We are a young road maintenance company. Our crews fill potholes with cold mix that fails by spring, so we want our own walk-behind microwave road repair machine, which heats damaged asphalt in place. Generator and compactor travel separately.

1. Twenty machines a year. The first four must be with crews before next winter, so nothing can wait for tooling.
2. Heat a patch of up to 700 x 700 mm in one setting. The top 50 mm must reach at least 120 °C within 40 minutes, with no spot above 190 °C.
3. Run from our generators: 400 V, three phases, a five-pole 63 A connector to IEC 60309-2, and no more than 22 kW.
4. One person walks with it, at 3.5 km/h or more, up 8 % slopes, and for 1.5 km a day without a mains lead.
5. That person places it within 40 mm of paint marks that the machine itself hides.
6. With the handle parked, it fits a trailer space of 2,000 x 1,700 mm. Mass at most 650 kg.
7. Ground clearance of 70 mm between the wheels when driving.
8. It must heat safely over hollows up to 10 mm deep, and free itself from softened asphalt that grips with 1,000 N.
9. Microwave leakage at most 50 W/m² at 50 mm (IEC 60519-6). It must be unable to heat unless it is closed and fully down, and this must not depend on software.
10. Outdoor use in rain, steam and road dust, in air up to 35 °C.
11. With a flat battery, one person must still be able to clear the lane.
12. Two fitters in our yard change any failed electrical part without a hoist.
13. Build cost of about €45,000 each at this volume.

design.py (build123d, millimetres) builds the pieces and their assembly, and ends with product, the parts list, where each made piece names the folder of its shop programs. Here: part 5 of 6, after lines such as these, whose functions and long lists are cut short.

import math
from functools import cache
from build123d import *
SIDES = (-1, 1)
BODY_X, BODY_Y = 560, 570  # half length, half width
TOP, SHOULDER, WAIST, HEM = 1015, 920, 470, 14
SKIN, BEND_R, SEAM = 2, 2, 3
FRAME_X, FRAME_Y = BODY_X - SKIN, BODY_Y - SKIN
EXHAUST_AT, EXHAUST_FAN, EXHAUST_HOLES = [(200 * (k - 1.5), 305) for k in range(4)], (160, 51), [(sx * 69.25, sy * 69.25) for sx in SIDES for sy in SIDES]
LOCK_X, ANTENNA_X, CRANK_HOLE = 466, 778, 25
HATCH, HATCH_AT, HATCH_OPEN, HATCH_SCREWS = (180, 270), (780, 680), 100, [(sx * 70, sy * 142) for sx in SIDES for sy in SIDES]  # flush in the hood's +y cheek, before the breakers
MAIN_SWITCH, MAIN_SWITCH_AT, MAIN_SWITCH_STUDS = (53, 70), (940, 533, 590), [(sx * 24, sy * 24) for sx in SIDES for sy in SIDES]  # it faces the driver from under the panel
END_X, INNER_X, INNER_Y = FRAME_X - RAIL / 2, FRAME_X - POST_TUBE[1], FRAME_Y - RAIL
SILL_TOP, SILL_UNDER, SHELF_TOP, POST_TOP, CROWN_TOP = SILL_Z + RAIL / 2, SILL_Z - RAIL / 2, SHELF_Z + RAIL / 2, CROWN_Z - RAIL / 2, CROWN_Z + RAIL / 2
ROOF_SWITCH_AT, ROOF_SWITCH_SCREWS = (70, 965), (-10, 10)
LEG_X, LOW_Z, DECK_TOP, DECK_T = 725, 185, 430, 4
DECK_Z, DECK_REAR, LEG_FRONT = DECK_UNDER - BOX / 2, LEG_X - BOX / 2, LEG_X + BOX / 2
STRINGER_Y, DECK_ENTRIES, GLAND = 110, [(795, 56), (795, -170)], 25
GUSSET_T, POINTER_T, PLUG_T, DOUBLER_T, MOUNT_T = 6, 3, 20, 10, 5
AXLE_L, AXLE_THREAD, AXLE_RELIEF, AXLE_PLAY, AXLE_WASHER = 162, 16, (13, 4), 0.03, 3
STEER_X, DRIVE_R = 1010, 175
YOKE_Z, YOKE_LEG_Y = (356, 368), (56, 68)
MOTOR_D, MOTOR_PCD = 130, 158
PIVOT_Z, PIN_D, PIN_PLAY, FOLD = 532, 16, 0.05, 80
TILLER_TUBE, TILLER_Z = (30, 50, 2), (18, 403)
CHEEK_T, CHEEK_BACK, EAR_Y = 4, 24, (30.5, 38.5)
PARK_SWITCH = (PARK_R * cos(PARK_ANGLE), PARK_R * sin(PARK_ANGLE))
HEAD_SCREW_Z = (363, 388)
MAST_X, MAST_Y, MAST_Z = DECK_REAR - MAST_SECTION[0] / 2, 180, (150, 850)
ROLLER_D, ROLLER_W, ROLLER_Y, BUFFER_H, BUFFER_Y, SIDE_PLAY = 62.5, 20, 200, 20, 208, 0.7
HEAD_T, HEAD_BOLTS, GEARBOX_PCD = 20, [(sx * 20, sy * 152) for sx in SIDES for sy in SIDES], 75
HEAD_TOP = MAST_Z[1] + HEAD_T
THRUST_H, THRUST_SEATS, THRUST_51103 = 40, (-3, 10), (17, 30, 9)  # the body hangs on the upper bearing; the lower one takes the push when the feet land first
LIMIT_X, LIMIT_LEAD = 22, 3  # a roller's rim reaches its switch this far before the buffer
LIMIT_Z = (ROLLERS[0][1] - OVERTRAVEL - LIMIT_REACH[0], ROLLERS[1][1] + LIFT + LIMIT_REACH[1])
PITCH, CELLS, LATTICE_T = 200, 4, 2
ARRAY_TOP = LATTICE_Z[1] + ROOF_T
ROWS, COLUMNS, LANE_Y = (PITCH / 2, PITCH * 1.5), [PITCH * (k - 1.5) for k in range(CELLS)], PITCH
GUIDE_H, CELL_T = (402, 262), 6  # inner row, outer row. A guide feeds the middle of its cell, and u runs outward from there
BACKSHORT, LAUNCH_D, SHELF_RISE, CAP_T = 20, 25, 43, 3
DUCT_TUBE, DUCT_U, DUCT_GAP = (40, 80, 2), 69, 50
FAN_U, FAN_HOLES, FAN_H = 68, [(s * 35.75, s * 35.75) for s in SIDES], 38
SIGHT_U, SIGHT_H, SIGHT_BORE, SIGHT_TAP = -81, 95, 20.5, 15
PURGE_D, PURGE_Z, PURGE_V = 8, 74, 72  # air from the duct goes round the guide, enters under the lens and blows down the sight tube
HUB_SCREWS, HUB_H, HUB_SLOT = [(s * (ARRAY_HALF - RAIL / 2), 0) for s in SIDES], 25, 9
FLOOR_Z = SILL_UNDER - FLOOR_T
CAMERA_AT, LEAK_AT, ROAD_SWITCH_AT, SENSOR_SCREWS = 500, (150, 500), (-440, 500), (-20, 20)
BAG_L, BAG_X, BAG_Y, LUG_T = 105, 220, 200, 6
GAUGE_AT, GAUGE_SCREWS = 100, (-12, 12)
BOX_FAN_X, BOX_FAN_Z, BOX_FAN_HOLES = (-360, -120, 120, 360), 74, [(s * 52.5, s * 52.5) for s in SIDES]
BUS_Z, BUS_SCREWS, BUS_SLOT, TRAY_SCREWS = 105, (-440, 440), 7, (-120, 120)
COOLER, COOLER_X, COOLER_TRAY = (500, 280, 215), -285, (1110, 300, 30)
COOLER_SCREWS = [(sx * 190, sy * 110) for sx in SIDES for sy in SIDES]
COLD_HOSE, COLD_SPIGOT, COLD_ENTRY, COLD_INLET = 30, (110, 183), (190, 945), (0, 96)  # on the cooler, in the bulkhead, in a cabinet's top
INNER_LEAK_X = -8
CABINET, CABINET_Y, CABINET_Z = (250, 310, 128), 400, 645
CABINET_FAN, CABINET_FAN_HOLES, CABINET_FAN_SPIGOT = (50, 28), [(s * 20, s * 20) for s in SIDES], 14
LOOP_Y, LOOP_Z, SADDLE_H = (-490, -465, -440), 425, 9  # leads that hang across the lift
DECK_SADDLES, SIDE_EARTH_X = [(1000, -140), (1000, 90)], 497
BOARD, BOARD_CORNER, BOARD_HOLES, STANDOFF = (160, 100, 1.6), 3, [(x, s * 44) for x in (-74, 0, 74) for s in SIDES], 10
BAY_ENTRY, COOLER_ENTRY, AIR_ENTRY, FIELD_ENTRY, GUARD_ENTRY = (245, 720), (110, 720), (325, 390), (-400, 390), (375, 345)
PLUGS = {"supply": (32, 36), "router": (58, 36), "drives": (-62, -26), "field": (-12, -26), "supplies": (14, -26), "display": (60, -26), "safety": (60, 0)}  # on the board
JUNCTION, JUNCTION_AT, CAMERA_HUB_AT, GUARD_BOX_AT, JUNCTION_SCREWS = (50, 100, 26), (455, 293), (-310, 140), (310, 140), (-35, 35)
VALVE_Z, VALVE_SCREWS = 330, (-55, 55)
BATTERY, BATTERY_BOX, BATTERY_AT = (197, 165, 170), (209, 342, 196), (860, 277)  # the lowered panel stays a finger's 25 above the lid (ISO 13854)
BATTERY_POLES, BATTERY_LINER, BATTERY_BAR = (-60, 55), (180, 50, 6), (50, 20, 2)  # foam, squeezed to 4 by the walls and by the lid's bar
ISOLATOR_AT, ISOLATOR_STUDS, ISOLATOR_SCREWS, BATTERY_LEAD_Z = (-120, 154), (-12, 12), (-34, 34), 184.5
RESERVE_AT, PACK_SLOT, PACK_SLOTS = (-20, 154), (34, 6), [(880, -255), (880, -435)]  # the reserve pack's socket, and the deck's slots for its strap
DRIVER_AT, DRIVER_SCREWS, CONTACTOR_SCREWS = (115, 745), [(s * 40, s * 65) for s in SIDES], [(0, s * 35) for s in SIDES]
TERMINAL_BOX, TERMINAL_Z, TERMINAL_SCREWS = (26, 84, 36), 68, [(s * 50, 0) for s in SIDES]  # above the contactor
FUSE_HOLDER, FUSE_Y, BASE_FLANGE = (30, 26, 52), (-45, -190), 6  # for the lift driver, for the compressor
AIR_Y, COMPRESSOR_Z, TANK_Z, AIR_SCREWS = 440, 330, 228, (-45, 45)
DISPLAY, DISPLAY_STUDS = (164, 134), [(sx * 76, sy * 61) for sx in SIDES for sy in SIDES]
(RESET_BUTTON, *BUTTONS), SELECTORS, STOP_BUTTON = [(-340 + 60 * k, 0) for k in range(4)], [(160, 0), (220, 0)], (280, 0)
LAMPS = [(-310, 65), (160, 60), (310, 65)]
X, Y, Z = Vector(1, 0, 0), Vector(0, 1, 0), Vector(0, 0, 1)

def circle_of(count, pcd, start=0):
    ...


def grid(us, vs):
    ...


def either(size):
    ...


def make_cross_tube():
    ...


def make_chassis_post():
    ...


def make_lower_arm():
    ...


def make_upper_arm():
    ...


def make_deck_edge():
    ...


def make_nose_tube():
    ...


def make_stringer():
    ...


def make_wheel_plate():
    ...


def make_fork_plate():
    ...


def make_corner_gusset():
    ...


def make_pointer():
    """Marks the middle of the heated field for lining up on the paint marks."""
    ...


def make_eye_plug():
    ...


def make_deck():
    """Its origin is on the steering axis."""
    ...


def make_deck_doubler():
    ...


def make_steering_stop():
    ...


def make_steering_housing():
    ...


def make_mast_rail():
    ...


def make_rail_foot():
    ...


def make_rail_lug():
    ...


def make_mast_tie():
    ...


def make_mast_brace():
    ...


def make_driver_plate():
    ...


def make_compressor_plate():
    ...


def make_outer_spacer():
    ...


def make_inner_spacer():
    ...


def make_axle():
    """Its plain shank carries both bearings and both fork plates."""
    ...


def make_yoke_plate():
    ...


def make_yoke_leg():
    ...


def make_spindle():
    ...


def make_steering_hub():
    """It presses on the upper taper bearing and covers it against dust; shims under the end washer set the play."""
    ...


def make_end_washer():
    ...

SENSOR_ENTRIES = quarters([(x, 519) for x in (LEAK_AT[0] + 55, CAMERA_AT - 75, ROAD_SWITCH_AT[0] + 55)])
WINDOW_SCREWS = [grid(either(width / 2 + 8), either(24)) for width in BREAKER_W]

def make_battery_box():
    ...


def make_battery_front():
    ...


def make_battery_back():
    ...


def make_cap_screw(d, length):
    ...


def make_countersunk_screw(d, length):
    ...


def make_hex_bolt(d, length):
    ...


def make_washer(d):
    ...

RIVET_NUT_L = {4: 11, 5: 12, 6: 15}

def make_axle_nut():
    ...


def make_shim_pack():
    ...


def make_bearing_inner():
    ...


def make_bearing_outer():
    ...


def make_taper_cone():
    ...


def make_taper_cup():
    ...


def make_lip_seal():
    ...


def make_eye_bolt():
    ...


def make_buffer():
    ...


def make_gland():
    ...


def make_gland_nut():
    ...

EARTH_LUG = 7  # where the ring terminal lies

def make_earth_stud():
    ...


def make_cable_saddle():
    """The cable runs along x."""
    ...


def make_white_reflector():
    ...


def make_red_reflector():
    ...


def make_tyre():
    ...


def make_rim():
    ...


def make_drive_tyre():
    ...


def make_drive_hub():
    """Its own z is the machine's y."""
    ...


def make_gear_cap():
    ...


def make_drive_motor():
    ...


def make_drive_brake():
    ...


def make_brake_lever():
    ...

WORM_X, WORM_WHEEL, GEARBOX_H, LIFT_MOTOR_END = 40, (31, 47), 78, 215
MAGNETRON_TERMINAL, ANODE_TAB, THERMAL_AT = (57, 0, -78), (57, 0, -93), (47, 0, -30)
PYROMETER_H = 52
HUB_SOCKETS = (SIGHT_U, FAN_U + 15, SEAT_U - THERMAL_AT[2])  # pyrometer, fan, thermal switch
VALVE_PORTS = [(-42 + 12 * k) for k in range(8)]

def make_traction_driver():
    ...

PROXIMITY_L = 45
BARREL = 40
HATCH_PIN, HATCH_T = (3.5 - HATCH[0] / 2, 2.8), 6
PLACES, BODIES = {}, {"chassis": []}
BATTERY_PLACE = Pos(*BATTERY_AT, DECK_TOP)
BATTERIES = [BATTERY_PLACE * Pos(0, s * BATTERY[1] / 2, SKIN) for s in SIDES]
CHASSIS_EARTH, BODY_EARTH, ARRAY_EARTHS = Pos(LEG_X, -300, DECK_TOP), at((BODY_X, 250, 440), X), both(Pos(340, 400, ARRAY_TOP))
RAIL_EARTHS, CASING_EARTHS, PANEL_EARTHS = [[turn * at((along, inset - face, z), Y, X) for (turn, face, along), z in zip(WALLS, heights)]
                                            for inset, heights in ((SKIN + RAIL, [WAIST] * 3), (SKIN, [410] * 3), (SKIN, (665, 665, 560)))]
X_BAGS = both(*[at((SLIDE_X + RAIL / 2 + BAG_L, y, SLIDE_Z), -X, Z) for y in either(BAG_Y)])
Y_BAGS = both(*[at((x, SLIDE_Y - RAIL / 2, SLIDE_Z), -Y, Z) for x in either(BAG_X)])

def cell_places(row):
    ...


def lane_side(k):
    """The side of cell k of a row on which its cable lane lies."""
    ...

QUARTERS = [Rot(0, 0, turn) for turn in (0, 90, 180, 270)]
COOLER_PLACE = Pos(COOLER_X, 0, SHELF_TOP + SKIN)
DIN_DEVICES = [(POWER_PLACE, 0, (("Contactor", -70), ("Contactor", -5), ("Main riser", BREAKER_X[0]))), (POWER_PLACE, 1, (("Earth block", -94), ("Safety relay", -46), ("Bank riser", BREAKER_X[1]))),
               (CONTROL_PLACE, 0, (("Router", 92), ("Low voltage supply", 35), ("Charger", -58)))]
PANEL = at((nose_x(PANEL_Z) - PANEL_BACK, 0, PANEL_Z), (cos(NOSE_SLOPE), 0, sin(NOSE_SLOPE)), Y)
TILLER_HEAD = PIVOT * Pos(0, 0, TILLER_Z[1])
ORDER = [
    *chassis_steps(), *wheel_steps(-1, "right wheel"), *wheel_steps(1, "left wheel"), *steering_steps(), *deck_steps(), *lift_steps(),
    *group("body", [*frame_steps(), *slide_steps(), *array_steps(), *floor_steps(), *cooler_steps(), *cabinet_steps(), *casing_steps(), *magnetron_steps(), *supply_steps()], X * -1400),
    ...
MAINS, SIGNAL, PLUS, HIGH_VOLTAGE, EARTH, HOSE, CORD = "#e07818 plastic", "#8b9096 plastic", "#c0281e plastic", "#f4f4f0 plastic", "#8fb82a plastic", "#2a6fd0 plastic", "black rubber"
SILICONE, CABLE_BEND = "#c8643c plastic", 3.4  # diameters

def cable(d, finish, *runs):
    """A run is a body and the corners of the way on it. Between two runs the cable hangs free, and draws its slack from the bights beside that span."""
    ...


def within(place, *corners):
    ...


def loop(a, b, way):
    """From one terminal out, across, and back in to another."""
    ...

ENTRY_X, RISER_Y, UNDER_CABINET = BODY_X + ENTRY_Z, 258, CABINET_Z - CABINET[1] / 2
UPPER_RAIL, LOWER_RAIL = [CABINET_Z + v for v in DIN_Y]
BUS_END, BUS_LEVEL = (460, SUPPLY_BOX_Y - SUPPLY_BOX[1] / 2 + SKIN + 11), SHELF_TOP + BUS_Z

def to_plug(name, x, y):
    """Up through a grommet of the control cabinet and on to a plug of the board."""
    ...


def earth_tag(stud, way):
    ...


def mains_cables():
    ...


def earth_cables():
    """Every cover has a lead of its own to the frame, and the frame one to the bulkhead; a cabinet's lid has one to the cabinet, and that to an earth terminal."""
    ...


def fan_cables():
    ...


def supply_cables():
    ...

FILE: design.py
def cell_cables():
    cables, (sight, fan, thermal) = [], HUB_SOCKETS
    for row in (0, 1):
        for k, cell in enumerate(cell_places(row)):
            side, axis = lane_side(k), GUIDE_H[row] - BACKSHORT
            lane, fan_z, eye_z = side * (PITCH / 2 - 9), axis + SHELF_RISE + CELL_T + FAN_H / 2, SIGHT_H + PYROMETER_H
            ways = ([(sight, 0, eye_z), (sight, 0, eye_z + 18), (sight, lane, eye_z + 18), (sight, lane, HUB_H)], [(fan, side * 40, fan_z), (fan, lane, fan_z), (fan, lane, HUB_H)],
                    [(thermal, side * (THERMAL_AT[0] + 10), axis), (thermal, lane, axis), (thermal, lane, HUB_H)])
            cables += [cable(4, SIGNAL, ("array", *within(cell, *way))) for way in ways]
            cables.append(cable(PURGE_D, SILICONE, ("array", *within(cell, (DUCT_U, DUCT_TUBE[1] / 2 - 4, PURGE_Z), (DUCT_U, PURGE_V, PURGE_Z), (SIGHT_U, PURGE_V, PURGE_Z), (SIGHT_U, SIGHT_BORE / 2, PURGE_Z)))))
    return cables


def floor_lead(turn, x, entry, z):
    """From a sensor under the floor up through its grommet."""
    (u, v), under = SENSOR_ENTRIES[entry], FLOOR_Z - 15
    return within(turn, (x, LEAK_AT[1], under), (u, v, under), (u, v, z))


def guard_cables():
    """The guard box reads the road switches and the roof switch one by one. Its lead, the loop of leak detectors and cut-outs, the dump valve's lead and the reset button's go straight to the safety relay."""
    b, edge, (y, z), (box_y, box_z), (roof_y, roof_z) = "body", SENSOR_ENTRIES[0][1], GUARD_ENTRY, GUARD_BOX_AT, ROOF_SWITCH_AT
    low, high, cables = box_z - JUNCTION[2] / 2, box_z + JUNCTION[2] / 2, []
    ways = ([(edge, edge)], [(-edge, edge), (edge, edge)], [(edge, -edge), (edge, -420), (edge - 11, -380), (edge - 11, 200), (edge, 240)], [])
    for turn, way, level, socket in zip(QUARTERS, ways, (104, 108, 96, 112), (-10, 10, -30, 30)):
        corners = [(*spot, level) for spot in (*way, (edge, box_y + socket))]
        cables.append(cable(4, SIGNAL, (b, *floor_lead(turn, ROAD_SWITCH_AT[0] + 14, 2, level), *corners, (edge, box_y + socket, low))))
    relay = lambda x, y, on_to: [(x, y, 470), (x, y, 499), (on_to, 340, LOWER_RAIL - 54), (on_to, 340, LOWER_RAIL - 45)]
    return cables + [
        cable(4, SIGNAL, (b, (FRAME_X - 30, roof_y, roof_z), (505, roof_y, roof_z), (505, 155, 900), (505, 155, 600), (505, 280, 560), (505, 280, 250), (520, 280, 220), (520, 280, high))),
        cable(5, SIGNAL, (b, (535, box_y, high), (535, y + 6, 230), (535, y + 6, z), (657, y + 6, z), (657, 350, 420), *relay(ENTRY_X + 12, 323, ENTRY_X + 12))),
        cable(5, SIGNAL, (b, (535, JUNCTION_AT[0] - 40, JUNCTION_AT[1] + JUNCTION[2] / 2), (535, JUNCTION_AT[0] - 40, z + 8), (535, y, z + 8), (676, y, z + 8), (676, 330, 420), *relay(ENTRY_X + 6, 315, ENTRY_X + 19))),
        cable(4, SIGNAL, (b, (535, 65, VALVE_Z + 15), (535, 120, VALVE_Z + 15), (512, 170, 365), (512, y - 6, 365), (535, y - 6, z), (610, y - 6, z), (610, 345, 440), *relay(ENTRY_X - 12, 329, ENTRY_X - 12))),
        cable(4, SIGNAL, (b, *within(PANEL, (*RESET_BUTTON, -BARREL), (*RESET_BUTTON, -90), (240, 0, -90)), (684, RISER_Y + 7, 806), (684, RISER_Y + 7, 448), (ENTRY_X - 3, 314, 448), *relay(ENTRY_X - 3, 314, ENTRY_X - 20)[1:])),
    ]


def field_cables():
    """The junction boxes gather the array's hubs, the valves and the sensors at the floor; the cameras have a hub of their own."""
    b, edge, (box_y, box_z), rail = "body", SENSOR_ENTRIES[0][1], JUNCTION_AT, earth_tag(RAIL_EARTHS[0], X)
    low, high, inner, cables = box_z - JUNCTION[2] / 2, box_z + JUNCTION[2] / 2, box_y - JUNCTION[1] / 2, []
    for k, turn in enumerate(QUARTERS):
        side = 1 if k < 2 else -1
        z, socket, hub = 76 + 10 * (k % 2), side * (box_y + 35 - 18 * (k % 2)), CAMERA_HUB_AT[0] + 20 * (1.5 - k)
        round_to = lambda z: [(-edge, edge, z)] * (k == 1) + [(edge, side * edge, z)] * (k < 3)
        cables.append(cable(4, SIGNAL, (b, *floor_lead(turn, LEAK_AT[0] + 13, 0, z), *round_to(z), (edge, socket, z), (edge, socket, low))))
        across_front = [(edge, 440, z + 5), (edge - 11, 400, z + 5), (edge - 11, -200, z + 5), (edge, -240, z + 5)] * (k < 2)
        cables.append(cable(4, SIGNAL, (b, *floor_lead(turn, CAMERA_AT - 34, 1, z + 5), *round_to(z + 5), *across_front, (edge, hub, z + 5), (edge, hub, CAMERA_HUB_AT[1] - JUNCTION[2] / 2))))
    for side in SIDES:
        cables.append(cable(8, SIGNAL, ("array", (0, side * LANE_Y, ARRAY_TOP + HUB_H), (0, side * LANE_Y, 250), (482, side * LANE_Y, 250), (482, side * LANE_Y, 350), (482, side * 240, 350)),
                             (b, (482, side * 310, 350), (482, side * 345, 350), (520, side * 345, box_z), (520, side * inner, box_z))))
    return cables + [
        cable(4, SIGNAL, (b, (GAUGE_AT + 18, 6 - INNER_Y, 100), (160, 6 - INNER_Y, 100), (200, -edge, 100), (edge, -edge, 100), (edge, -box_y, 100), (edge, -box_y, low))),
        cable(4, SIGNAL, (b, (edge + 2, GAUGE_AT + 18, 100), (edge + 2, 420, 100), (edge + 2, 420, low))),
        cable(4, SIGNAL, (b, (INNER_LEAK_X, 13, SHELF_TOP - 15), (INNER_LEAK_X, 60, SHELF_TOP - 15), (495, 60, SHELF_TOP - 15), (495, 120, 606), (515, 490, 590), (515, 490, high))),
        cable(5, CORD, (b, (535, CAMERA_HUB_AT[0], CAMERA_HUB_AT[1] + JUNCTION[2] / 2), (535, CAMERA_HUB_AT[0], 365), (535, FIELD_ENTRY[0], FIELD_ENTRY[1] - 10), (600, FIELD_ENTRY[0], FIELD_ENTRY[1] - 10),
                        (672, -RISER_Y, 430), (672, -RISER_Y, 830), (780, -RISER_Y, 830), *within(PANEL, (-50, -20, -75), (-50, -20, -38)))),
        cable(8, SIGNAL, (b, (551, inner, box_z), (551, -inner, box_z))),
        cable(5, SIGNAL, (b, (544, -65, VALVE_Z), (550, -440, VALVE_Z + 5), (550, -440, high))),
        cable(7, CORD, (b, (525, -420, high), (525, -406, FIELD_ENTRY[1]), (ENTRY_X - 7, -406, FIELD_ENTRY[1]), *to_plug("field", ENTRY_X - 7, -406))),
        cable(8, CORD, (b, (525, -465, high), (525, -394, FIELD_ENTRY[1]), (ENTRY_X + 9, -394, FIELD_ENTRY[1]), (ENTRY_X + 9, -394, 560), (ENTRY_X + 9, -380, 620), (ENTRY_X + 9, -380, UPPER_RAIL - 50))),
        cable(5, EARTH, (b, earth_tag(BODY_EARTH, -Z), (567, 250, 405), (600, AIR_ENTRY[0] - 8, AIR_ENTRY[1]), (490, AIR_ENTRY[0] - 8, AIR_ENTRY[1]), (490, 430, AIR_ENTRY[1]), (440, 430, 370)),
              ("array", *within(ARRAY_EARTHS[0], (0, 0, 60), (0, 0, 16)))),
        cable(5, EARTH, (b, rail, (-440, rail.Y, WAIST), (-440, -430, WAIST), (-440, -430, 380)), ("array", *within(ARRAY_EARTHS[1], (0, 0, 60), (0, 0, 16)))),
    ]


def control_cables():
    b, board, (bay_y, bay_z), (bus_x, bus_y) = "body", BODY_X + STANDOFF + BOARD[2], BAY_ENTRY, BUS_END
    plug = lambda name, x: (x, PLUGS[name][0] - CABINET_Y, LOWER_RAIL + PLUGS[name][1])
    panel = sorted(BUTTONS + SELECTORS + LAMPS)
    return [
        cable(5, PLUS, (b, (605, -430, UPPER_RAIL - 50), (605, -430, plug("supply", 0)[2]), plug("supply", 605), plug("supply", board))),
        cable(5, SIGNAL, (b, (605, -315, UPPER_RAIL - 42), (605, -315, 645), plug("router", 605), plug("router", board))),
        cable(4, SIGNAL, (b, (615, -415, UPPER_RAIL - 50), (615, -415, plug("safety", 0)[2]), *[Vector(plug("safety", x)) - Y * 9 for x in (615, board)])),  # the charger's remote-off lead
        cable(7, SIGNAL, (b, (bus_x, -bus_y, BUS_LEVEL - 12), (505, -bus_y, BUS_LEVEL - 12), (530, -bay_y - 10, bay_z - 5), (585, -bay_y - 10, bay_z - 5), (585, -RISER_Y, 440), (ENTRY_X - 7, -393, 440), *to_plug("supplies", ENTRY_X - 7, -393))),
        cable(6, SIGNAL, (b, (-bus_x, -bus_y, BUS_LEVEL + 10), (-485, -bus_y, BUS_LEVEL + 10), (-515, -200, BUS_LEVEL + 10), (-515, -200, 878), (-515, 200, 878), (-515, 200, BUS_LEVEL + 10), (-485, bus_y, BUS_LEVEL + 10), (-bus_x, bus_y, BUS_LEVEL + 10))),
        cable(6, SIGNAL, (b, *within(PANEL, (-50, -40, -38), (-50, -40, -75)), (780, -RISER_Y, 820), (680, -RISER_Y, 820), (680, -RISER_Y, 455), (ENTRY_X + 6, -329, 455), *to_plug("display", ENTRY_X + 6, -329))),
        *[cable(3, SIGNAL, (b, *within(PANEL, *loop((u, v, -BARREL), (12 * (k - 4), 30, -38), Z * -(14 + 4 * abs(k - 4)))))) for k, (u, v) in enumerate(panel)],
        cable(5, SIGNAL, (b, *within(PANEL, (*STOP_BUTTON, 1 - BARREL), (*STOP_BUTTON, -100)), (684, RISER_Y, 820), (684, RISER_Y, 460), (ENTRY_X + 5, 336, 460), (ENTRY_X + 5, 336, LOWER_RAIL - 45))),
        cable(6, CORD, (b, (ENTRY_X - 3, 334, LOWER_RAIL - 45), (ENTRY_X - 3, 334, 350), (590, 240, 350), (590, -240, 350), (ENTRY_X - 7, -329, 350), *to_plug("safety", ENTRY_X - 7, -329))),
        *[cable(4, SIGNAL, (b, (650, y, LOWER_RAIL + 45), (650, y, UPPER_RAIL - 43))) for y in (345, 372)],
        *[cable(3, CORD, (b, (ANTENNA_X + u, 0, TOP - 12), (ANTENNA_X + u, 0, TOP - 23), (ANTENNA_X + u, -120, TOP - 23), (ENTRY_X - 7 + u, -318, TOP - 23), (ENTRY_X - 7 + u, -318, UPPER_RAIL + 42))) for u in either(2)],
    ]


def drive_cables():
    c, b, s, under, over = "chassis", "body", "steering", DRIVER_AT[1] - 54, DRIVER_AT[1] + 54
    poles = [within(battery, (BATTERY_POLES[0], y, BATTERY_LEAD_Z - SKIN))[0] for battery in BATTERIES for y in either(BATTERY_POLES[1])]
    studs, lead_z = within(BATTERY_PLACE, *[(BATTERY_BOX[0] / 2 - 20, ISOLATOR_AT[0] + y, BATTERY_LEAD_Z) for y in ISOLATOR_STUDS]), DECK_TOP + BATTERY_LEAD_Z
    reserve = within(BATTERY_PLACE, *[(BATTERY_BOX[0] / 2 - 20, RESERVE_AT[0] + y, BATTERY_LEAD_Z) for y in ISOLATOR_STUDS])  # plus, minus
    (motor_x, motor_y), (air_x, air_y), limit_x, limit_y = *DECK_ENTRIES, MAST_X + LIMIT_X, ROLLER_Y - 4 - PROXIMITY_L
    park = (STEER_X + PARK_SWITCH[0], EAR_Y[0] + 0.5 + PROXIMITY_L, PIVOT_Z + PARK_SWITCH[1])
    tiller_tie, park_tie = [Vector(*spot, DECK_TOP + SADDLE_H) for spot in DECK_SADDLES]
    hang = lambda y, z: [(BODY_X + SADDLE_H, y, z), (BODY_X + SADDLE_H, y, 350)]
    rise = lambda y: [(DECK_REAR - SADDLE_H, y, 350), (DECK_REAR - SADDLE_H, y, 460)]
    level, box_z, (lift_fuse, air_fuse), half = DRIVER_AT[1], DRIVER_AT[1] + TERMINAL_Z, FUSE_Y, FUSE_HOLDER[1] / 2
    lift_motor = (MAST_X + WORM_X, LIFT_MOTOR_END, HEAD_TOP + THRUST_H + GEARBOX_H / 2)
    return [
        cable(8, PLUS, (c, poles[1] - Z * 2.5, poles[2] - Z * 2.5)),
        cable(8, PLUS, (c, poles[0] + X * 11, poles[0] + X * 40, studs[0] - X * 40, studs[0])),
        cable(8, PLUS, (c, studs[1], (722, studs[1].Y, lead_z), (722, 10, 655), (722, 10, DRIVER_AT[1] - 26))),
        cable(8, CORD, (c, poles[3] - Z * 2.5, poles[3] - X * 25, (722, poles[3].Y, lead_z), (735, 152, 655), (735, 152, under))),
        cable(8, PLUS, (c, studs[1] + Vector(8, 7, 0), reserve[0] + Vector(8, -7, 0))),
        cable(8, CORD, (c, reserve[1], reserve[1] - X * 30, (reserve[1].X - 30, poles[3].Y, lead_z), poles[3] + Vector(4, 0, -2.5))),
        cable(8, PLUS, (c, (730, 22, level), (730, DRIVER_AT[0] - 46, level))),
        cable(8, PLUS, (c, (722, -22, level), (722, lift_fuse + half, level))), cable(5, PLUS, (c, (722, lift_fuse - half, level), (722, 46 - DRIVER_AT[0], level))),
        cable(7, CORD, (c, (722, -46 - DRIVER_AT[0], level), (722, air_fuse + half, level))),
        # From the terminal box: the contactor's coil, and a signal lead to each driver
        cable(4, SIGNAL, (c, (722, 12, box_z - TERMINAL_BOX[2] / 2), (722, 12, level + 26))),
        *[cable(6, SIGNAL, (c, (722, side * TERMINAL_BOX[1] / 2, box_z + 9), (722, side * 84, box_z + 9), (722, side * 84, over))) for side in SIDES],
        cable(5, CORD, (c, *loop((738, 85, over), (738, -85, over), Z * 22))),
        cable(14, CORD, (c, (735, 78, under), (735, 78, 665), (motor_x, motor_y, 600), (motor_x, motor_y, 355), (motor_x, 260, 355), (900, 260, 355)),
              (s, (STEER_X, 190, 330), (STEER_X, 125, 330), (STEER_X, 125, DRIVE_R + MOTOR_D / 2))),
        cable(5, CORD, (s, *loop((STEER_X - MOTOR_D / 2, 150, DRIVE_R), (STEER_X - 52, 195, DRIVE_R), X * -20))),
        # The tiller's lead hangs beside the cheeks, clear of their fold
        cable(10, CORD, ("tiller", *within(TILLER_HEAD, (21, 0, 8), (50, 0, -8), (74, 0, -36), (88, 0, -76), (96, 0, -130), (99, -70, -190))), (s, (1083, -78, 540), (1074, -72, 530)),
              (c, tiller_tie + Vector(62, 34, 13), tiller_tie + X * 60, tiller_tie - X * 50, (915, -36, 445), (768, -36, 590), (768, -36, 648), (742, 100, 640), (738, 100, under))),
        cable(4, CORD, (s, park, Vector(park) + Y * 16, Vector(park) + Vector(40, 16, 0)), (c, park_tie + X * 50, park_tie - X * 35, (935, 50, park_tie.Z), (905, 32, 440), (765, 32, 600), (712, 32, 640), (712, 120, 660), (714, 120, under))),
        cable(7, CORD, (c, lift_motor, Vector(lift_motor) + Y * 28, (750, 240, 890), (750, -130, 880), (730, -130, over))),
        *[cable(4, SIGNAL, (c, (limit_x, limit_y, z), (limit_x, y, z), (limit_x, y, 846.5), (x, y, 846.5), (x, end[0], 846.5), (x, *end)))
          for z, y, x, end in zip(LIMIT_Z, (112, 122), (716, 724), ((-100, over), (20, box_z + TERMINAL_BOX[2] / 2)))],
        cable(7, CORD, (c, (724, air_fuse, level - FUSE_HOLDER[2] / 2), (724, air_fuse, 660), (air_x, air_y - 3, 600), (air_x, air_y - 3, 320), (770, 0, 320), (802, 310, COMPRESSOR_Z), (802, AIR_Y - 85, COMPRESSOR_Z))),
        cable(4, SIGNAL, (c, (735, -135, under), (735, -135, 660), (air_x, air_y + 4, 600), (air_x, air_y + 4, 335), (762, 0, 335), (821, 290, 312), (821, 295, TANK_Z + 7))),
        # Over the lift joint: charging lead, stop and interlock lead, sleeved earth braid
        cable(8, CORD, (b, (ENTRY_X + 7, -477, UPPER_RAIL - 50), (ENTRY_X + 7, -477, 470), *hang(LOOP_Y[0], 470)), (c, *rise(LOOP_Y[0]), (770, LOOP_Y[0], 460), (770, -240, 460), (770, -200, 675), (740, -10, 675), (740, -10, DRIVER_AT[1] - 26))),
        cable(6, CORD, (b, *to_plug("drives", ENTRY_X - 6, -471)[::-1], (ENTRY_X - 6, -471, 465), *hang(LOOP_Y[1], 465)), (c, *rise(LOOP_Y[1]), (755, LOOP_Y[1], 460), (755, -300, 460), (758, -230, 450), (758, -215, 665), (758, -215, box_z - 7), (758, -25, box_z - 7), (DECK_REAR + MOUNT_T + TERMINAL_BOX[0], -25, box_z - 7))),
        cable(6, CORD, (b, earth_tag(BODY_EARTH, -Y), (567, 200, 440), (575, -400, 465), *hang(LOOP_Y[2], 465)),
              (c, *rise(LOOP_Y[2]), (LEG_X, -400, 460), (LEG_X, -350, DECK_TOP + EARTH_LUG), earth_tag(CHASSIS_EARTH, -Y))),
    ]

def hoses():
    b, c, port, valve_x, tank = "body", "chassis", (40, 0, 8), FRAME_X - 14, (LEG_FRONT + 71, TANK_Z - 10)
    x_ports, y_ports = [sorted((within(place, port)[0] for place in bags), key=lambda p: -p.X) for bags in (X_BAGS, Y_BAGS)]
    air = [cable(8, CORD, (c, *loop((LEG_FRONT + 126, AIR_Y + 70, COMPRESSOR_Z), (tank[0] + 55, AIR_Y + 70, tank[1]), X * 32))),
           cable(8, CORD, (c, (tank[0], AIR_Y - 160, tank[1]), (tank[0], AIR_Y - 195, tank[1]), (780, AIR_Y - 200, 250), (675, 280, 250), (675, 280, 150)),
                 (b, (625, AIR_ENTRY[0] + 6, 150), (625, AIR_ENTRY[0] + 6, AIR_ENTRY[1]), (525, AIR_ENTRY[0] + 6, AIR_ENTRY[1]), (525, 260, VALVE_Z), (552, 230, VALVE_Z), (552, 130, VALVE_Z), (valve_x, 100, VALVE_Z), (valve_x, 75, VALVE_Z)))]
    for side in SIDES:
        (front, rear), sides = [[p for p in ports if p.Y * side > 0] for ports in (x_ports, y_ports)]
        for k, end in enumerate((front, *sides, rear)):
            y, z = side * VALVE_PORTS[-1 - k], 412 + 9 * k
            way, corner = [(valve_x, y, VALVE_Z + 35), (valve_x, y, z)], (500, side * 500, z)
            if end in sides:
                air.append(cable(6, HOSE, (b, *way, corner, (end.X + 130, side * 500, z)), ("cross slide", end + Z * 30, end)))
            else:
                air.append(cable(6, HOSE, (b, *way, *[corner, (-500, side * 500, z)] * (end is rear), (end.X, end.Y, z), end)))
    for s in SIDES:
        spigot, (y, z), inlet_x = within(COOLER_PLACE, (COOLER[0] / 2 + 20, s * COLD_SPIGOT[0], COLD_SPIGOT[1]))[0], COLD_ENTRY, BODY_X + COLD_INLET[1]
        air.append(cable(COLD_HOSE, CORD, (b, spigot, spigot + X * 130, (420, s * y, z), (inlet_x, s * y, z), (inlet_x, s * CABINET_Y, z), (inlet_x, s * CABINET_Y, CABINET_Z + CABINET[1] / 2 + CABINET_FAN[1] + CABINET_FAN_SPIGOT))))
    return air


CABLES = [*mains_cables(), *earth_cables(), *fan_cables(), *supply_cables(), *cell_cables(), *field_cables(), *guard_cables(), *control_cables(), *drive_cables(), *hoses()]

# ======== What the pieces are
STEEL, S355, ALUMINIUM, STAINLESS = "mild steel S235", "structural steel S355", "aluminium 5052-H32", "stainless steel 304"
GREY, WHITE, RED, BLACK, ZINC = "#323d47 paint", "#f1f4f6 paint", "#cf1230 paint", "#1c1d20 plastic", "zinc steel"
MADE = {
    (STEEL, GREY): ["Corner gusset", "Eye plug", "Deck", "Deck doubler", "Rail foot", "Rail lug", "Mast brace", "Driver plate", "Compressor plate", "Beam sleeve", "Post sleeve", "Slide sleeve",
                    "Tiller base", "Tiller ear", "Strut lug", "Tiller arm", "Tiller cheek", "Pivot boss", "Rear post", "Front post", "Side sill", "End sill", "Side rail", "End rail", "Shelf rail",
                    "Shelf tab", "Lead rail", "Crown end", "Crown rear", "Crown side", "Frame stay", "Foot gusset", "Sill lug", "Bag bracket", "Slide side", "Slide end", "Slide lug", "Casing side", "Casing rear", "Bulkhead",
                    "Battery box", "Battery front", "Battery back", "Battery lid", "Battery bar"],
    (S355, GREY): ["Cross tube", "Chassis post", "Lower arm", "Upper arm", "Deck edge", "Nose tube", "Stringer", "Wheel plate", "Fork plate", "Steering housing", "Steering stop", "Mast rail", "Mast tie",
                   "Mast head", "Carriage beam", "Nut beam", "Carriage cheek", "Nut plate", "Yoke plate", "Yoke leg", "Steering hub"],
    (STEEL, RED): ["Pointer"],
    (STEEL, ZINC): ["Outer spacer", "Inner spacer", "End washer"],
    ("steel C45", ZINC): ["Thrust housing", "Roller pin"],
    ("alloy steel 42CrMo4", "blackened steel"): ["Roller"],
    ("alloy steel 42CrMo4", ZINC): ["Axle", "Spindle"],
    (STAINLESS, "stainless steel"): ["Tiller pin", "Guide rod", "Lattice strip", "Lattice wall", "Lattice roof", "Array beam", "Array bar", "Array apron", "Array lug", "Sight tube", "Shield floor", "Strip bar"],
    (ALUMINIUM, WHITE): ["Side panel", "Rear panel", "Intake", "Intake end", "Roof", "Roof end", "Roof rib", "Side lip", "Rear lip", "Roof lug", "Cooler duct", "Front hood", "Front panel", "Hood lug", "Shoulder lug", "Switch plate"],
    (ALUMINIUM, "#1c1d20 paint"): ["Type plate"],
    (ALUMINIUM, GREY): ["Power cabinet", "Control cabinet", "Cabinet lid", "Breaker lid"],
    (ALUMINIUM, "aluminium"): ["Guide flange", "Guide cap", "Magnetron seat", "Fan shelf", "Supply tray", "Supply lid", "Cooler tray"],
    ("aluminium 6063-T6", "aluminium"): ["Tall guide", "Short guide", "Tall duct", "Short duct"],
    ("aluminium 6061-T6", "aluminium"): ["Slide block"],
    ("phosphor bronze", "bronze"): ["Side pad"],
    ("PTFE", "#f4f4f0 plastic"): ["Window"],
    ("rubber EPDM", "black rubber"): ["Stop pad"],
    ("foam", "#303030 plastic"): ["Battery liner", "Seam seal", "Roof seal", "Duct seal", "Lid gasket", "End gasket"],
    ("foam", "#55595e plastic"): ["Skirt gasket", "Strip gasket"],
    ("silicone", "#55595e plastic"): ["Guide gasket"],
    ("FR4", "#1d6b3a plastic"): ["Control board"],
}
PITCH_OF = {4: 0.7, 5: 0.8, 6: 1, 8: 1.25, 12: 1.75, 16: 2}


def threads(d, spots, span, axis="z", male=False, pitch=None):
    point = lambda u, v, level: {"x": [level, u, v], "y": [u, level, v], "z": [u, v, level]}[axis]
    return [{"male": male, "d": d, "pitch": pitch or PITCH_OF[d], "from": point(*spot, span[0]), "to": point(*spot, span[1])} for spot in spots]


def bought(name, finish, grams, material="steel", threads=None, **more):
    return {"bought": name, "finish": finish, "material": material, "grams": grams, **({"threads": threads} if threads else {}), **more}


MIDDLE = [(0, 0)]
WHEEL, WHEEL_DRIVE = "pneumatic wheel 4.00-8 on a pressed rim", "wheel motor 24 V 800 W with planetary gearbox 45:1, 12 Nm spring brake with a hand lever that springs back, Hall sensors, 350 mm tyre"
LIFT_DRIVE, LEAD_SCREW = "worm gear motor 24 V 250 W with holding brake, 25:1, hollow shaft 14, with a clutch that the hand crank presses out", "lead screw Tr24x5 with machined end and flanged bronze nut"
AIR_BAG, GAS_SPRING, HEAD = "sleeve air bag actuator 60 mm, stroke 60, 8 bar", "gas spring 8/18, 400 N, stroke 60, 197 between the eyes", "tiller head 24 V with butterfly throttle, belly switch, lift buttons and key switch"
MAGNETRON, TAPER, THRUST = "magnetron 2450 MHz 1 kW, air cooled, with gasket and thermal cut-out", "tapered roller bearing 32007", "thrust ball bearing 51103"
DISPLAY_UNIT, INLET, LOCK = "touch display 5.7 inch 24 V 8 W, IP65", "appliance inlet IEC 60309 400 V 63 A, five poles, IP67", "flush cam lock with key"
ROOF_SPRING, HINGE, HATCH_UNIT = "gas spring 8/18, 100 N, stroke 150, 480 between the eyes", "cranked aluminium hinge 120 long with stainless pin, one leaf to weld on", "flush access hatch 180 x 270 with friction hinge, seal and push latch"
COUPLER, ISOLATOR = "angled power connector 400 V 63 A, five poles, with M25 panel socket", "surface-mounted battery isolator switch 24 V 100 A"
BARREL_THREAD = threads(22, MIDDLE, (0, -BARREL), male=True, pitch=1)
BOUGHT = {
    "Bearing inner": {"bought": "BEARING 6204"}, "Bearing outer": {"bought": "BEARING 6204"},
    "Clinch nut M4": {"bought": "CLINCH M4"}, "Clinch nut M5": {"bought": "CLINCH M5"}, "Standoff": {"bought": f"STANDOFF M3x{STANDOFF}"}, "E-clip": {"bought": "DIN6799 12"},
    **{f"Washer M{d}": {"bought": f"ISO7089 M{d}"} for d in (10, 16, 20)}, "Large washer M8": bought("hardened heavy washer DIN 6340, 8.4 x 23 x 4", ZINC, 11),
    "Taper cone": bought(TAPER, "steel", 150), "Taper cup": bought(TAPER, "steel", 80),
    "Thrust seat": bought(THRUST, "steel", 17), "Thrust washer": bought(THRUST, "steel", 8),
    "Lip seal": bought("radial lip seal 45 x 62 x 7", "black rubber", 15, "rubber NBR"),
    "Screw bush": bought("wrapped plain bush 17 x 19 x 12", "bronze", 6, "phosphor bronze"), "Pivot bush": bought("flanged plain bush 16 x 18 x 17", "bronze", 8, "phosphor bronze"),
    "Slide bush": bought("polymer sleeve bearing 16 x 18 x 50", "#e0d090 plastic", 4, "acetal (POM)"), "Floor grommet": bought("rubber membrane grommet for an 11 mm hole", "black rubber", 1, "rubber"),
    "Strut spacer": bought("nylon spacer 8.2 x 13 x 20", BLACK, 2, "PA6"),
    "Shim pack": bought("shim rings DIN 988 13 x 19, packed to about 2", "steel", 2), "Screw key": bought("parallel key DIN 6885 A 5 x 5 x 40", "steel", 8),
    "Slotted nut": bought("nylon-insert slotted lock nut GUK M17 x 1", "steel", 22, threads=threads(17, MIDDLE, (0, 8.7), pitch=1)),
    "Axle nut": bought("nylon-insert lock nut DIN 985 M16", ZINC, 34, threads=threads(AXLE_THREAD, MIDDLE, (0, 11))),
    **{f"Rivet nut M{d}": bought(f"countersunk blind rivet nut M{d} x {length}", "stainless steel", d / 3, "stainless steel", threads(d, MIDDLE, (-5, -length)), set=True) for d, length in RIVET_NUT_L.items()},
    "Cable saddle": bought("weld-on cable saddle with tie", BLACK, 12),
    "Eye bolt": bought("eye bolt DIN 580 M16", ZINC, 280, threads=threads(16, MIDDLE, (0, -27), male=True)),
    "Buffer": bought("rubber buffer 20 x 20 with M6 stud", "black rubber", 14, "rubber", threads(6, MIDDLE, (0, -10), male=True)),
    "Foot": bought("rubber foot for 40 x 30 tube", "black rubber", 35, "rubber"),
    "Grommet": bought("rubber membrane grommet for a 40 mm hole", "black rubber", 4, "rubber"),
    "Battery grommet": bought("rubber grommet for a 15 mm hole", "black rubber", 1, "rubber"), "Filter vent": bought("push-in filter vent for a 40 mm hole, IP54", "black rubber", 8, "rubber"),
    "Crank cap": bought("rubber cap for a 25 mm hole", "black rubber", 30, "rubber"),
    "Gland": bought("cable gland M25 x 1.5", BLACK, 18, "PA6", threads(GLAND, MIDDLE, (0, -11), male=True, pitch=1.5)), "Gland nut": bought("gland lock nut M25 x 1.5", BLACK, 3, "PA6", threads(GLAND, MIDDLE, (0, 6), pitch=1.5)),
    "Earth stud": bought("weld-on earthing boss M6 with nuts and ring terminal", "stainless steel", 16, "stainless steel"),
    "Panel earth stud": bought("aluminium weld-on earthing boss M6 with nuts and ring terminal", "aluminium", 8, "aluminium 5754"),
    "Junction box": bought("fieldbus junction box 24 V 20 A, 14 fused sockets", "#d8b400 plastic", 220, "PA6", threads(5, grid(JUNCTION_SCREWS, [0]), (0, -12), "x")),
    "Camera hub": bought("video hub for four cameras, 24 V 4 W, IP65", "#2456a4 plastic", 200, "PA6", threads(5, grid(JUNCTION_SCREWS, [0]), (0, -12), "x")),
    "Guard box": bought("safety input module 24 V for five two-channel switches, each tested by itself, IP67", "#e8c020 plastic", 180, "PA6", threads(5, grid(JUNCTION_SCREWS, [0]), (0, -12), "x")),
    "White reflector": bought("self-adhesive white reflector", "#dfe5ea plastic", 12, "acrylic"), "Red reflector": bought("self-adhesive red reflector", "#d8101c plastic", 12, "acrylic"),
    "Tyre": bought(WHEEL, "black rubber", 2700, "rubber"), "Rim": bought(WHEEL, RED, 2200),
    "Drive motor": bought(WHEEL_DRIVE, "#202226 paint", 13500, threads=threads(8, circle_of(6, MOTOR_PCD), (YOKE_LEG_Y[0], YOKE_LEG_Y[0] - 12))),
    "Drive brake": bought(WHEEL_DRIVE, "#202226 paint", 1900), "Brake lever": bought(WHEEL_DRIVE, "#f26a1b plastic", 80),
    "Drive hub": bought(WHEEL_DRIVE, "#202226 paint", 8500), "Gear cap": bought(WHEEL_DRIVE, "aluminium", 900, "aluminium"), "Drive tyre": bought(WHEEL_DRIVE, "black rubber", 5800, "rubber"),
    "Lift gearmotor": bought(LIFT_DRIVE, "#9aa3ab paint", 4800, "aluminium", threads(6, circle_of(4, GEARBOX_PCD, 45), (0, 14))), "Lift output": bought(LIFT_DRIVE, "steel", 580),
    "Lift screw": bought(LEAD_SCREW, "steel", 1100, threads=threads(17, MIDDLE, (30, 17), male=True, pitch=1)), "Lift nut": bought(LEAD_SCREW, "bronze", 500, "phosphor bronze"),
    "Bellows": bought("rubber bellows 41 x 58, 90 to 240 long", "black rubber", 70, "rubber"),
    "Strut tube": bought(GAS_SPRING, "#1c1d20 paint", 110), "Strut rod": bought(GAS_SPRING, "chrome", 50),
    "Roof strut tube": bought(ROOF_SPRING, "#1c1d20 paint", 130), "Roof strut rod": bought(ROOF_SPRING, "chrome", 120), "Strut washer": bought("nylon spacer 8.2 x 13 x 5", BLACK, 0.5, "PA6"),
    "Shoulder screw": bought("shoulder screw ISO 7379 8 x 16, M6", "blackened steel", 14, threads=threads(6, MIDDLE, (0, -11), male=True)),
    "Fixed leaf": bought(HINGE, "aluminium", 50, "aluminium 5754"), "Roof leaf": bought(HINGE, "aluminium", 22, "aluminium 5754"),
    "Hatch frame": bought(HATCH_UNIT, WHITE, 240, "aluminium", threads(4, HATCH_SCREWS, (-SKIN, -SKIN - HATCH_T))), "Hatch door": bought(HATCH_UNIT, WHITE, 280, "aluminium"),
    "Bag sleeve": bought(AIR_BAG, "black rubber", 170, "rubber", threads(8, MIDDLE, (0, 12))), "Bag piston": bought(AIR_BAG, "aluminium", 130, "aluminium", threads(8, MIDDLE, (BAG_L, BAG_L - 14))),
    "Tiller head": bought(HEAD, "#2a2e33 plastic", 1500, "PA6-GF30", threads(6, [(0, z - TILLER_Z[1]) for z in HEAD_SCREW_Z], (12.85, -4), "x")),
    "Belly button": bought(HEAD, "#c8283c plastic", 50, "PA6"), "Throttle": bought(HEAD, "#e8a820 plastic", 20, "PA6"), "Tiller key": bought(HEAD, "chrome", 20),
    "Magnetron": bought(MAGNETRON, ZINC, 860), "Antenna gasket": bought(MAGNETRON, "brass", 3, "brass"),
    "Exhaust fan": bought("fan 160 x 51, 24 V 26 W, 510 m3/h, IP55", BLACK, 760, "aluminium", threads(4, EXHAUST_HOLES, (0, 14))),
    "Magnetron fan": bought("fan 80 x 38, 24 V 10 W", BLACK, 170, "PBT-GF30"), "Box fan": bought("fan 120 x 25, 24 V 7 W", BLACK, 190, "PBT-GF30", threads(4, BOX_FAN_HOLES, (0, 25))),
    "Cabinet fan": bought("fan 50 x 28 with hose spigot, 24 V 8 W, 40 m3/h, 500 Pa", BLACK, 70, "PBT-GF30"),
    "Pyrometer": bought("infrared pyrometer 24 V, 0 to 300 C, RS-485", "stainless steel", 90, "stainless steel", threads(22, MIDDLE, (0, -12), male=True, pitch=1.5)),
    "Cell hub": bought("sensor distribution strip 24 V, 24 sockets M8, slotted ears", "#d8b400 plastic", 600, "PA6"),
    "Contact strip": bought("no-snag beryllium copper finger strip 11 high, screwed", "copper", 130, "beryllium copper", flexible=True), "Chain skirt": bought("stainless chain curtain on its rail", "stainless steel", 1900, "stainless steel"),
    "Camera": bought("wide-angle camera 24 V 2 W, IP67", BLACK, 70, "aluminium"), "Leak detector": bought("microwave leak detector 2450 MHz, 24 V, with two alarm contacts", "#d0d3d6 plastic", 60, "PC"),
    "Road switch": bought("safety position switch with sprung roller lever 50 long, two channels, 24 V, IP67, to 120 C", "#e8c020 paint", 150, "zinc"),
    "Roof switch": bought("safety door switch, two channels, 24 V", "#e8c020 plastic", 70, "PA6", threads(5, grid(ROOF_SWITCH_SCREWS, [0]), (0, -12), "x")),
    "Shift sensor": bought("laser distance sensor 24 V, 50 to 150 mm", "#2456a4 plastic", 45, "ABS"),
    "Supply": bought("switching magnetron supply 230 V 1300 W, floating 4 kV and 3.3 V out, with bleed resistor, cut-out and plugs", "aluminium", 1100, "aluminium"),
    "Supply bus": bought("plug-in distribution bar 400 V 25 A with control bus, 8 outlets", "#8b9096 plastic", 900, "PA6", threads(4, grid(BUS_SCREWS, [0]), (0, -10), "y")),
    "Cooler": bought("enclosure air conditioner 230 V 550 W, with condensate evaporator", "#c9ccce paint", 21000, threads=threads(6, COOLER_SCREWS, (0, 12))),
    "Valve block": bought("valve block with four closed-centre proportional valves and a dump valve, 24 V 2 W each", "aluminium", 900, "aluminium", threads(5, grid(VALVE_SCREWS, [0]), (0, -10), "x")),
    "Compressor": bought("piston compressor 24 V 150 W, 8 bar", "#202226 paint", 2600, "aluminium", threads(6, grid(AIR_SCREWS, [0]), (0, 11), "x")),
    "Air tank": bought("air tank 2 l with pressure switch, safety valve and regulator", "#202226 paint", 1500, "aluminium", threads(6, grid(AIR_SCREWS, [0]), (0, 11), "x")),
    "DIN rail": bought("DIN rail 35 x 7.5", ZINC, 80),
    "Main riser": bought("DIN rail riser 28 high, four modules, DIN rail clip", "#8b9096 plastic", 45, "PA6"), "Bank riser": bought("DIN rail riser 28 high, seven modules, DIN rail clip", "#8b9096 plastic", 80, "PA6"),
    "Main breaker": bought("residual-current and overcurrent circuit breaker 400 V 40 A, four poles, DIN rail clip", "#dcdedf plastic", 480, "PA6"),
    "Contactor": bought("contactor 400 V 40 A with mirror contact, coil 24 V, DIN rail clip", "#55595e plastic", 600, "PA6"),
    "Breaker bank": bought("circuit breakers 2 x 3 x 25 A and 1 x 10 A with neutral and earth bars, DIN rail clip", "#dcdedf plastic", 850, "PA6"),
    "Safety relay": bought("safety relay 24 V with three two-channel inputs, monitored reset and four monitored outputs, DIN rail clip", "#e8c020 plastic", 260, "PA6"),
    "Earth block": bought("earth and neutral terminal block, DIN rail clip", "#7fae3a plastic", 160, "PA6"),
    "Charger": bought("battery charger 230 V to 24 V 15 A with 24 V remote-off input, DIN rail clip", "aluminium", 1500, "aluminium"),
    "Low voltage supply": bought("power supply 230 V to 24 V 20 A, DIN rail clip", "aluminium", 950, "aluminium"),
    "Router": bought("LTE and GNSS router 24 V 5 W, DIN rail clip", "#2456a4 plastic", 280, "ABS"),
    "Battery": bought("sealed lead battery 12 V 40 Ah", "#3a3d40 plastic", 13000, "ABS", threads(6, grid(BATTERY_POLES[:1], either(BATTERY_POLES[1])), (BATTERY[2] + 6, BATTERY[2] - 4))),
    "Battery fuse": bought("battery terminal fuse 58 V 100 A", "#b01c34 plastic", 35, "PA6", threads(6, MIDDLE, (0, -8), male=True)),
    "Traction driver": bought("traction controller 24 V 110 A with brake output and two release inputs, IP65", "#202226 paint", 900, "aluminium"),
    "Lift driver": bought("reversing motor controller 24 V 30 A with compressor relay, IP65", "#202226 paint", 600, "aluminium"),
    "Drive contactor": bought("sealed contactor 24 V 125 A with 80 A and 20 A fuses, IP66", BLACK, 450, "PA6"),
    "Terminal box": bought("terminal box 24 V, twelve ways, with sockets, IP66", "#8b9096 plastic", 120, "PA6"),
    "Lift fuse": bought("sealed fuse holder with 32 V 40 A fuse", BLACK, 60, "PA6"), "Compressor fuse": bought("sealed fuse holder with 32 V 15 A fuse and through terminal", BLACK, 60, "PA6"),
    "Proximity switch": bought("flush inductive proximity switch M12, 24 V, 4 mm range", "chrome", 25, "brass", threads(12, MIDDLE, (0, PROXIMITY_L - 8), male=True, pitch=1)),
    "Push button": bought("push button 22 mm, 24 V", "#2a2e33 plastic", 35, "PA6", BARREL_THREAD), "Selector": bought("selector switch 22 mm, 24 V", BLACK, 40, "PA6", BARREL_THREAD),
    "Reset button": bought("white push button 22 mm, 24 V", "#dfe2e4 plastic", 35, "PA6", BARREL_THREAD),
    "Lamp": bought("signal lamp 22 mm, LED 24 V 0.5 W", "#a9c9a0 plastic", 20, "PC", BARREL_THREAD),
    "Stop button": bought("emergency stop button 22 mm, two channels", "#d8101c plastic", 70, "PA6", BARREL_THREAD), "Stop collar": bought("yellow backing plate for an emergency stop", "#f2c500 plastic", 3, "PC"),
    "Barrel nut": bought("ring nut M22 x 1", BLACK, 3, "PA6", threads(22, MIDDLE, (0, 5), pitch=1)),
    "Isolator": bought(ISOLATOR, "#2a2e33 plastic", 140, "PA6"), "Isolator key": bought(ISOLATOR, "#b01c34 plastic", 20, "PA6"),
    "Reserve socket": bought("surface-mounted battery socket 24 V 100 A with sealed cap", "#2a2e33 plastic", 150, "PA6"),
    "Main switch": bought("padlockable main switch 400 V 63 A, four poles, enclosed, IP65", BLACK, 290, "PA6", threads(4, MAIN_SWITCH_STUDS, (0, -10), male=True)),
    "Mains socket": bought(COUPLER, "#55595e plastic", 110, "PA6", threads(GLAND, MIDDLE, (0, -11), male=True, pitch=1.5)), "Mains plug": bought(COUPLER, "#55595e plastic", 160, "PA6"),
    "Breaker window": bought("hinged window for seven breaker modules, IP65", "clear", 60, "PC", threads(4, WINDOW_SCREWS[1], (0, 8))),
    "Main window": bought("hinged window for four breaker modules, IP65", "clear", 40, "PC", threads(4, WINDOW_SCREWS[0], (0, 8))),
    "Display": bought(DISPLAY_UNIT, "#2a2e33 plastic", 600, "ABS", threads(4, DISPLAY_STUDS, (0, -8), male=True)), "Screen": bought(DISPLAY_UNIT, "#56657a plastic", 60, "glass"),
    "Inlet": bought(INLET, "#dfe2e4 plastic", 330, "PA6"), "Inlet pins": bought(INLET, BLACK, 190, "brass"), "Inlet ring": bought(INLET, BLACK, 60, "PA6"),
    "LTE antenna": bought("LTE and GNSS puck antenna", "#2a2e33 plastic", 70, "ASA", threads(12, MIDDLE, (0, -12), male=True, pitch=1)),
    "Thin nut": bought("thin nut M12 x 1", ZINC, 4, threads=threads(12, MIDDLE, (0, 4), pitch=1)),
    "Lock": bought(LOCK, "#2a2e33 plastic", 90, "PA6", threads(22, MIDDLE, (0, -13.8), male=True, pitch=1)),
    "Lock key": bought(LOCK, "#c8283c plastic", 25, "zinc", threads(6, MIDDLE, (-14, -4))), "Lock cam": bought(LOCK, ZINC, 35),
}
STANDARDS = {"Cap screw": "ISO4762", "Button screw": "ISO7380", "Countersunk screw": "ISO10642", "Hex bolt": "ISO4017", "Nut": "ISO4032", "Lock nut": "ISO7040"}
PIECES = {name: {"folder": name.lower().replace(" ", "_"), "material": material, "finish": finish} for (material, finish), names in MADE.items() for name in names} | BOUGHT
PIECES |= {name: {"bought": f"{STANDARDS[name.rpartition(' ')[0]]} {name.rpartition(' ')[2]}"} for name in PLACES if name not in PIECES}

# Each copy of the first piece is joined to the copies of the others that it touches. Steel is MAG welded; aluminium and stainless steel, TIG.
# Every seam of the lattice carries microwave current, and is welded from end to end: corners, crossings, roof and apron.
# The lugs of the guides and the tiller's ears are welded on dummy rods and pins. Threads and bearing seats are masked from the coat.
# Screws in metal that have no lock nut go in with thread locker, and outer rings with retaining compound; neither is listed as a join
JOINED = {
    "weld": {
        "Chassis post": ["Cross tube", "Lower arm", "Upper arm", "Eye plug"], "Wheel plate": ["Lower arm", "Upper arm", "Fork plate"], "Corner gusset": ["Lower arm", "Cross tube"],
        "Deck edge": ["Chassis post", "Nose tube"], "Stringer": ["Cross tube", "Nose tube", "Deck doubler"], "Steering stop": ["Deck doubler"],
        "Deck": ["Cross tube", "Deck edge", "Nose tube", "Stringer", "Deck doubler", "Steering housing", "Mast brace", "Battery box"], "Battery box": ["Battery front", "Battery back"], "Battery lid": ["Battery bar"],
        "Earth stud": ["Deck", "Bulkhead", "Lattice roof", "Side rail", "End rail", "Crown end", "Crown rear", "Casing side", "Casing rear"], "Cable saddle": ["Deck", "Cross tube", "Bulkhead", "Lead rail"],
        "Panel earth stud": ["Side panel", "Rear panel", "Roof", "Front panel", "Power cabinet", "Control cabinet", "Breaker lid", "Cabinet lid"],
        "Mast rail": ["Cross tube", "Rail foot", "Rail lug", "Mast tie", "Driver plate"], "Mast brace": ["Mast tie"], "Compressor plate": ["Cross tube"],
        "Yoke plate": ["Yoke leg"], "Tiller base": ["Tiller ear", "Strut lug"], "Tiller cheek": ["Tiller arm", "Pivot boss"],
        "Carriage cheek": ["Carriage beam", "Nut beam"], "Nut plate": ["Nut beam"], "Beam sleeve": ["Carriage beam"], "Post sleeve": ["Front post"], "Slide sleeve": ["Slide side", "Slide end"],
        "Front post": ["Side sill", "End sill", "Side rail", "End rail", "Shelf rail", "Crown end", "Foot gusset"], "Rear post": ["Side sill", "End sill", "Side rail", "End rail", "Shelf rail", "Crown rear", "Foot gusset"],
        "Crown side": ["Crown end", "Crown rear"], "Shelf rail": ["Shelf tab", "Lead rail"], "Frame stay": ["Side sill", "Side rail"], "Sill lug": ["Side sill"], "Bag bracket": ["End sill"],
        "Slide end": ["Slide side", "Slide lug"],
        "Lattice wall": ["Lattice wall", "Lattice strip"], "Lattice strip": ["Lattice strip"],
        "Lattice roof": ["Lattice strip", "Lattice wall", "Array bar", "Array beam", "Array lug", "Sight tube"], "Array apron": ["Lattice wall"], "Array bar": ["Array beam"],
        "Tall guide": ["Guide flange", "Guide cap", "Magnetron seat"], "Short guide": ["Guide flange", "Guide cap", "Magnetron seat"], "Guide flange": ["Tall duct", "Short duct"], "Fan shelf": ["Magnetron seat"],
        "Intake": ["Side panel", "Intake end"], "Roof": ["Roof end", "Roof rib", "Roof lug", "Side lip"], "Side lip": ["Roof lug", "Rear lip"], "Roof end": ["Rear lip", "Roof leaf"],
        "Cooler duct": ["Rear panel"], "Front hood": ["Front panel", "Hood lug", "Shoulder lug", "Switch plate", "Roof rib"],
    },
    "press": {
        "Bearing outer": ["Rim", "Roller"], "Steering housing": ["Taper cup", "Lip seal"], "Screw bush": ["Thrust housing"], "Pivot bush": ["Pivot boss"], "Slide bush": ["Slide block"], "Foot": ["Front post", "Rear post"], "Stop pad": ["Guide rod"],
        "Clinch nut M4": ["Supply tray", "Power cabinet", "Control cabinet", "Battery box", "Battery front", "Cooler tray"], "Clinch nut M5": ["Bulkhead"], "Standoff": ["Control cabinet"],
    },
    "stake": {"Rivet nut M4": ["Side sill", "End sill"], "Rivet nut M5": ["Front post", "Rear post", "Side rail", "End rail", "Crown end", "Crown rear", "Crown side"],
              "Rivet nut M6": ["Side sill", "End sill", "Shelf rail", "Slide side", "Array beam", "Crown side"]},
    "glue": {"Chassis post": ["White reflector", "Red reflector"], "Pointer": ["Fork plate"], "Battery liner": ["Battery box", "Battery front", "Battery back", "Battery bar"],
             "Guide gasket": ["Guide flange"], "Seam seal": ["Bulkhead"], "Roof seal": ["Crown side", "Crown rear"], "Duct seal": ["Cooler"], "Type plate": ["Front hood"], "Shield floor": ["Skirt gasket", "Strip gasket"],
             "Lid gasket": ["Cabinet lid", "Breaker lid"], "End gasket": ["Cabinet lid", "Breaker lid"]},
    "snap": {"Grommet": ["Bulkhead", "Power cabinet", "Control cabinet", "Supply tray"], "Floor grommet": ["Shield floor"], "Battery grommet": ["Battery back"],
             "Filter vent": ["Power cabinet", "Control cabinet"], "Crank cap": ["Front hood"]},
    "clamp": {"DIN rail": sorted({name for _, _, devices in DIN_DEVICES for name, _ in devices}), "Main riser": ["Main breaker"], "Bank riser": ["Breaker bank"]},
}


def joins(copies):
    boxes = {}
    for name, copy in copies:
        if any(name == first or name in others for pairs in JOINED.values() for first, others in pairs.items()):
            boxes.setdefault(name, []).append((copy.bounding_box(optimal=False), copy))
    near = lambda a, b: all(low <= high + 0.5 for low, high in zip((*a.min, *b.min), (*b.max, *a.max)))
    touch = lambda a, b, first: near(a[0], b[0]) and (not first.lower().endswith(("grommet", "stud", "saddle", "liner", "nut m4")) or a[1].distance_to(b[1]) < 0.1)
    return [[f"{first}-{i}", f"{other}-{j}", how] for how, pairs in JOINED.items() for first, others in pairs.items() for other in others
            for i, a in enumerate(boxes[first], 1) for j, b in enumerate(boxes[other], 1) if (first != other or i < j) and touch(a, b, first)]


def hinge(name, on, moves, point, axis, **more):
    return {"name": name, "type": "hinge", "on": on, "moves": moves, "at": list(point), "axis": list(axis), **more}


def slide(name, on, moves, point, axis, travel, **more):
    return {"name": name, "type": "slide", "on": on, "moves": moves, "at": list(point), "axis": list(axis), "range": list(travel), **more}


def strut_eye(spot):
    return [STEER_X + spot[0], 0, PIVOT_Z + spot[1]]


if __name__ == "__main__":
    assembly = Compound(children=[
        *[place * make_cross_tube() for place in PLACES["Cross tube"]],  # Cross tube
        *[place * make_chassis_post() for place in PLACES["Chassis post"]],  # Chassis post
        *[place * make_lower_arm() for place in PLACES["Lower arm"]],  # Lower arm
        *[place * make_upper_arm() for place in PLACES["Upper arm"]],  # Upper arm
        *[place * make_wheel_plate() for place in PLACES["Wheel plate"]],  # Wheel plate
        *[place * make_fork_plate() for place in PLACES["Fork plate"]],  # Fork plate
        *[place * make_corner_gusset() for place in PLACES["Corner gusset"]],  # Corner gusset
        *[place * make_deck_edge() for place in PLACES["Deck edge"]],  # Deck edge
        *[place * make_nose_tube() for place in PLACES["Nose tube"]],  # Nose tube
        *[place * make_stringer() for place in PLACES["Stringer"]],  # Stringer
        *[place * make_deck_doubler() for place in PLACES["Deck doubler"]],  # Deck doubler
        *[place * make_steering_stop() for place in PLACES["Steering stop"]],  # Steering stop
        *[place * make_eye_plug() for place in PLACES["Eye plug"]],  # Eye plug
        *[place * make_deck() for place in PLACES["Deck"]],  # Deck
        *[place * make_steering_housing() for place in PLACES["Steering housing"]],  # Steering housing
        *[place * make_mast_rail() for place in PLACES["Mast rail"]],  # Mast rail
        *[place * make_rail_foot() for place in PLACES["Rail foot"]],  # Rail foot
        *[place * make_rail_lug() for place in PLACES["Rail lug"]],  # Rail lug
        *[place * make_mast_tie() for place in PLACES["Mast tie"]],  # Mast tie
        *[place * make_mast_brace() for place in PLACES["Mast brace"]],  # Mast brace
        *[place * make_driver_plate() for place in PLACES["Driver plate"]],  # Driver plate
        *[place * make_compressor_plate() for place in PLACES["Compressor plate"]],  # Compressor plate
        *[place * make_battery_box() for place in PLACES["Battery box"]],  # Battery box
        *[place * make_battery_front() for place in PLACES["Battery front"]],  # Battery front
        *[place * make_battery_back() for place in PLACES["Battery back"]],  # Battery back
        *[place * make_earth_stud() for place in PLACES["Earth stud"]],  # Earth stud
        *[place * make_cable_saddle() for place in PLACES["Cable saddle"]],  # Cable saddle
        *[place * make_pointer() for place in PLACES["Pointer"]],  # Pointer
        *[place * make_white_reflector() for place in PLACES["White reflector"]],  # White reflector
        *[place * make_red_reflector() for place in PLACES["Red reflector"]],  # Red reflector
        *[place * make_eye_bolt() for place in PLACES["Eye bolt"]],  # Eye bolt
        *[place * make_gland() for place in PLACES["Gland"]],  # Gland
        *[place * make_gland_nut() for place in PLACES["Gland nut"]],  # Gland nut
        *[place * make_buffer() for place in PLACES["Buffer"]],  # Buffer
        *[place * make_rim() for place in PLACES["Rim"]],  # Rim
        *[place * make_tyre() for place in PLACES["Tyre"]],  # Tyre
        *[place * make_bearing_inner() for place in PLACES["Bearing inner"]],  # Bearing inner
        *[place * make_bearing_outer() for place in PLACES["Bearing outer"]],  # Bearing outer
        *[place * make_inner_spacer() for place in PLACES["Inner spacer"]],  # Inner spacer
        *[place * make_outer_spacer() for place in PLACES["Outer spacer"]],  # Outer spacer
        *[place * make_washer(20) for place in PLACES["Washer M20"]],  # Washer M20
        *[place * make_axle() for place in PLACES["Axle"]],  # Axle
        *[place * make_washer(16) for place in PLACES["Washer M16"]],  # Washer M16
        *[place * make_axle_nut() for place in PLACES["Axle nut"]],  # Axle nut
        *[place * make_taper_cone() for place in PLACES["Taper cone"]],  # Taper cone
        *[place * make_taper_cup() for place in PLACES["Taper cup"]],  # Taper cup
        *[place * make_lip_seal() for place in PLACES["Lip seal"]],  # Lip seal
        *[place * make_yoke_plate() for place in PLACES["Yoke plate"]],  # Yoke plate
        *[place * make_yoke_leg() for place in PLACES["Yoke leg"]],  # Yoke leg
        *[place * make_spindle() for place in PLACES["Spindle"]],  # Spindle
        *[place * make_countersunk_screw(10, 25) for place in PLACES["Countersunk screw M10x25"]],  # Countersunk screw M10x25
        *[place * make_drive_motor() for place in PLACES["Drive motor"]],  # Drive motor
        *[place * make_drive_brake() for place in PLACES["Drive brake"]],  # Drive brake
        *[place * make_drive_hub() for place in PLACES["Drive hub"]],  # Drive hub
        *[place * make_drive_tyre() for place in PLACES["Drive tyre"]],  # Drive tyre
        *[place * make_gear_cap() for place in PLACES["Gear cap"]],  # Gear cap
        *[place * make_cap_screw(8, 25) for place in PLACES["Cap screw M8x25"]],  # Cap screw M8x25
        *[place * make_brake_lever() for place in PLACES["Brake lever"]],  # Brake lever
        *[place * make_steering_hub() for place in PLACES["Steering hub"]],  # Steering hub
        *[place * make_shim_pack() for place in PLACES["Shim pack"]],  # Shim pack
        *[place * make_end_washer() for place in PLACES["End washer"]],  # End washer
        *[place * make_hex_bolt(12, 25) for place in PLACES["Hex bolt M12x25"]],  # Hex bolt M12x25
        *[place * make_traction_driver() for place in PLACES["Traction driver"]],  # Traction driver
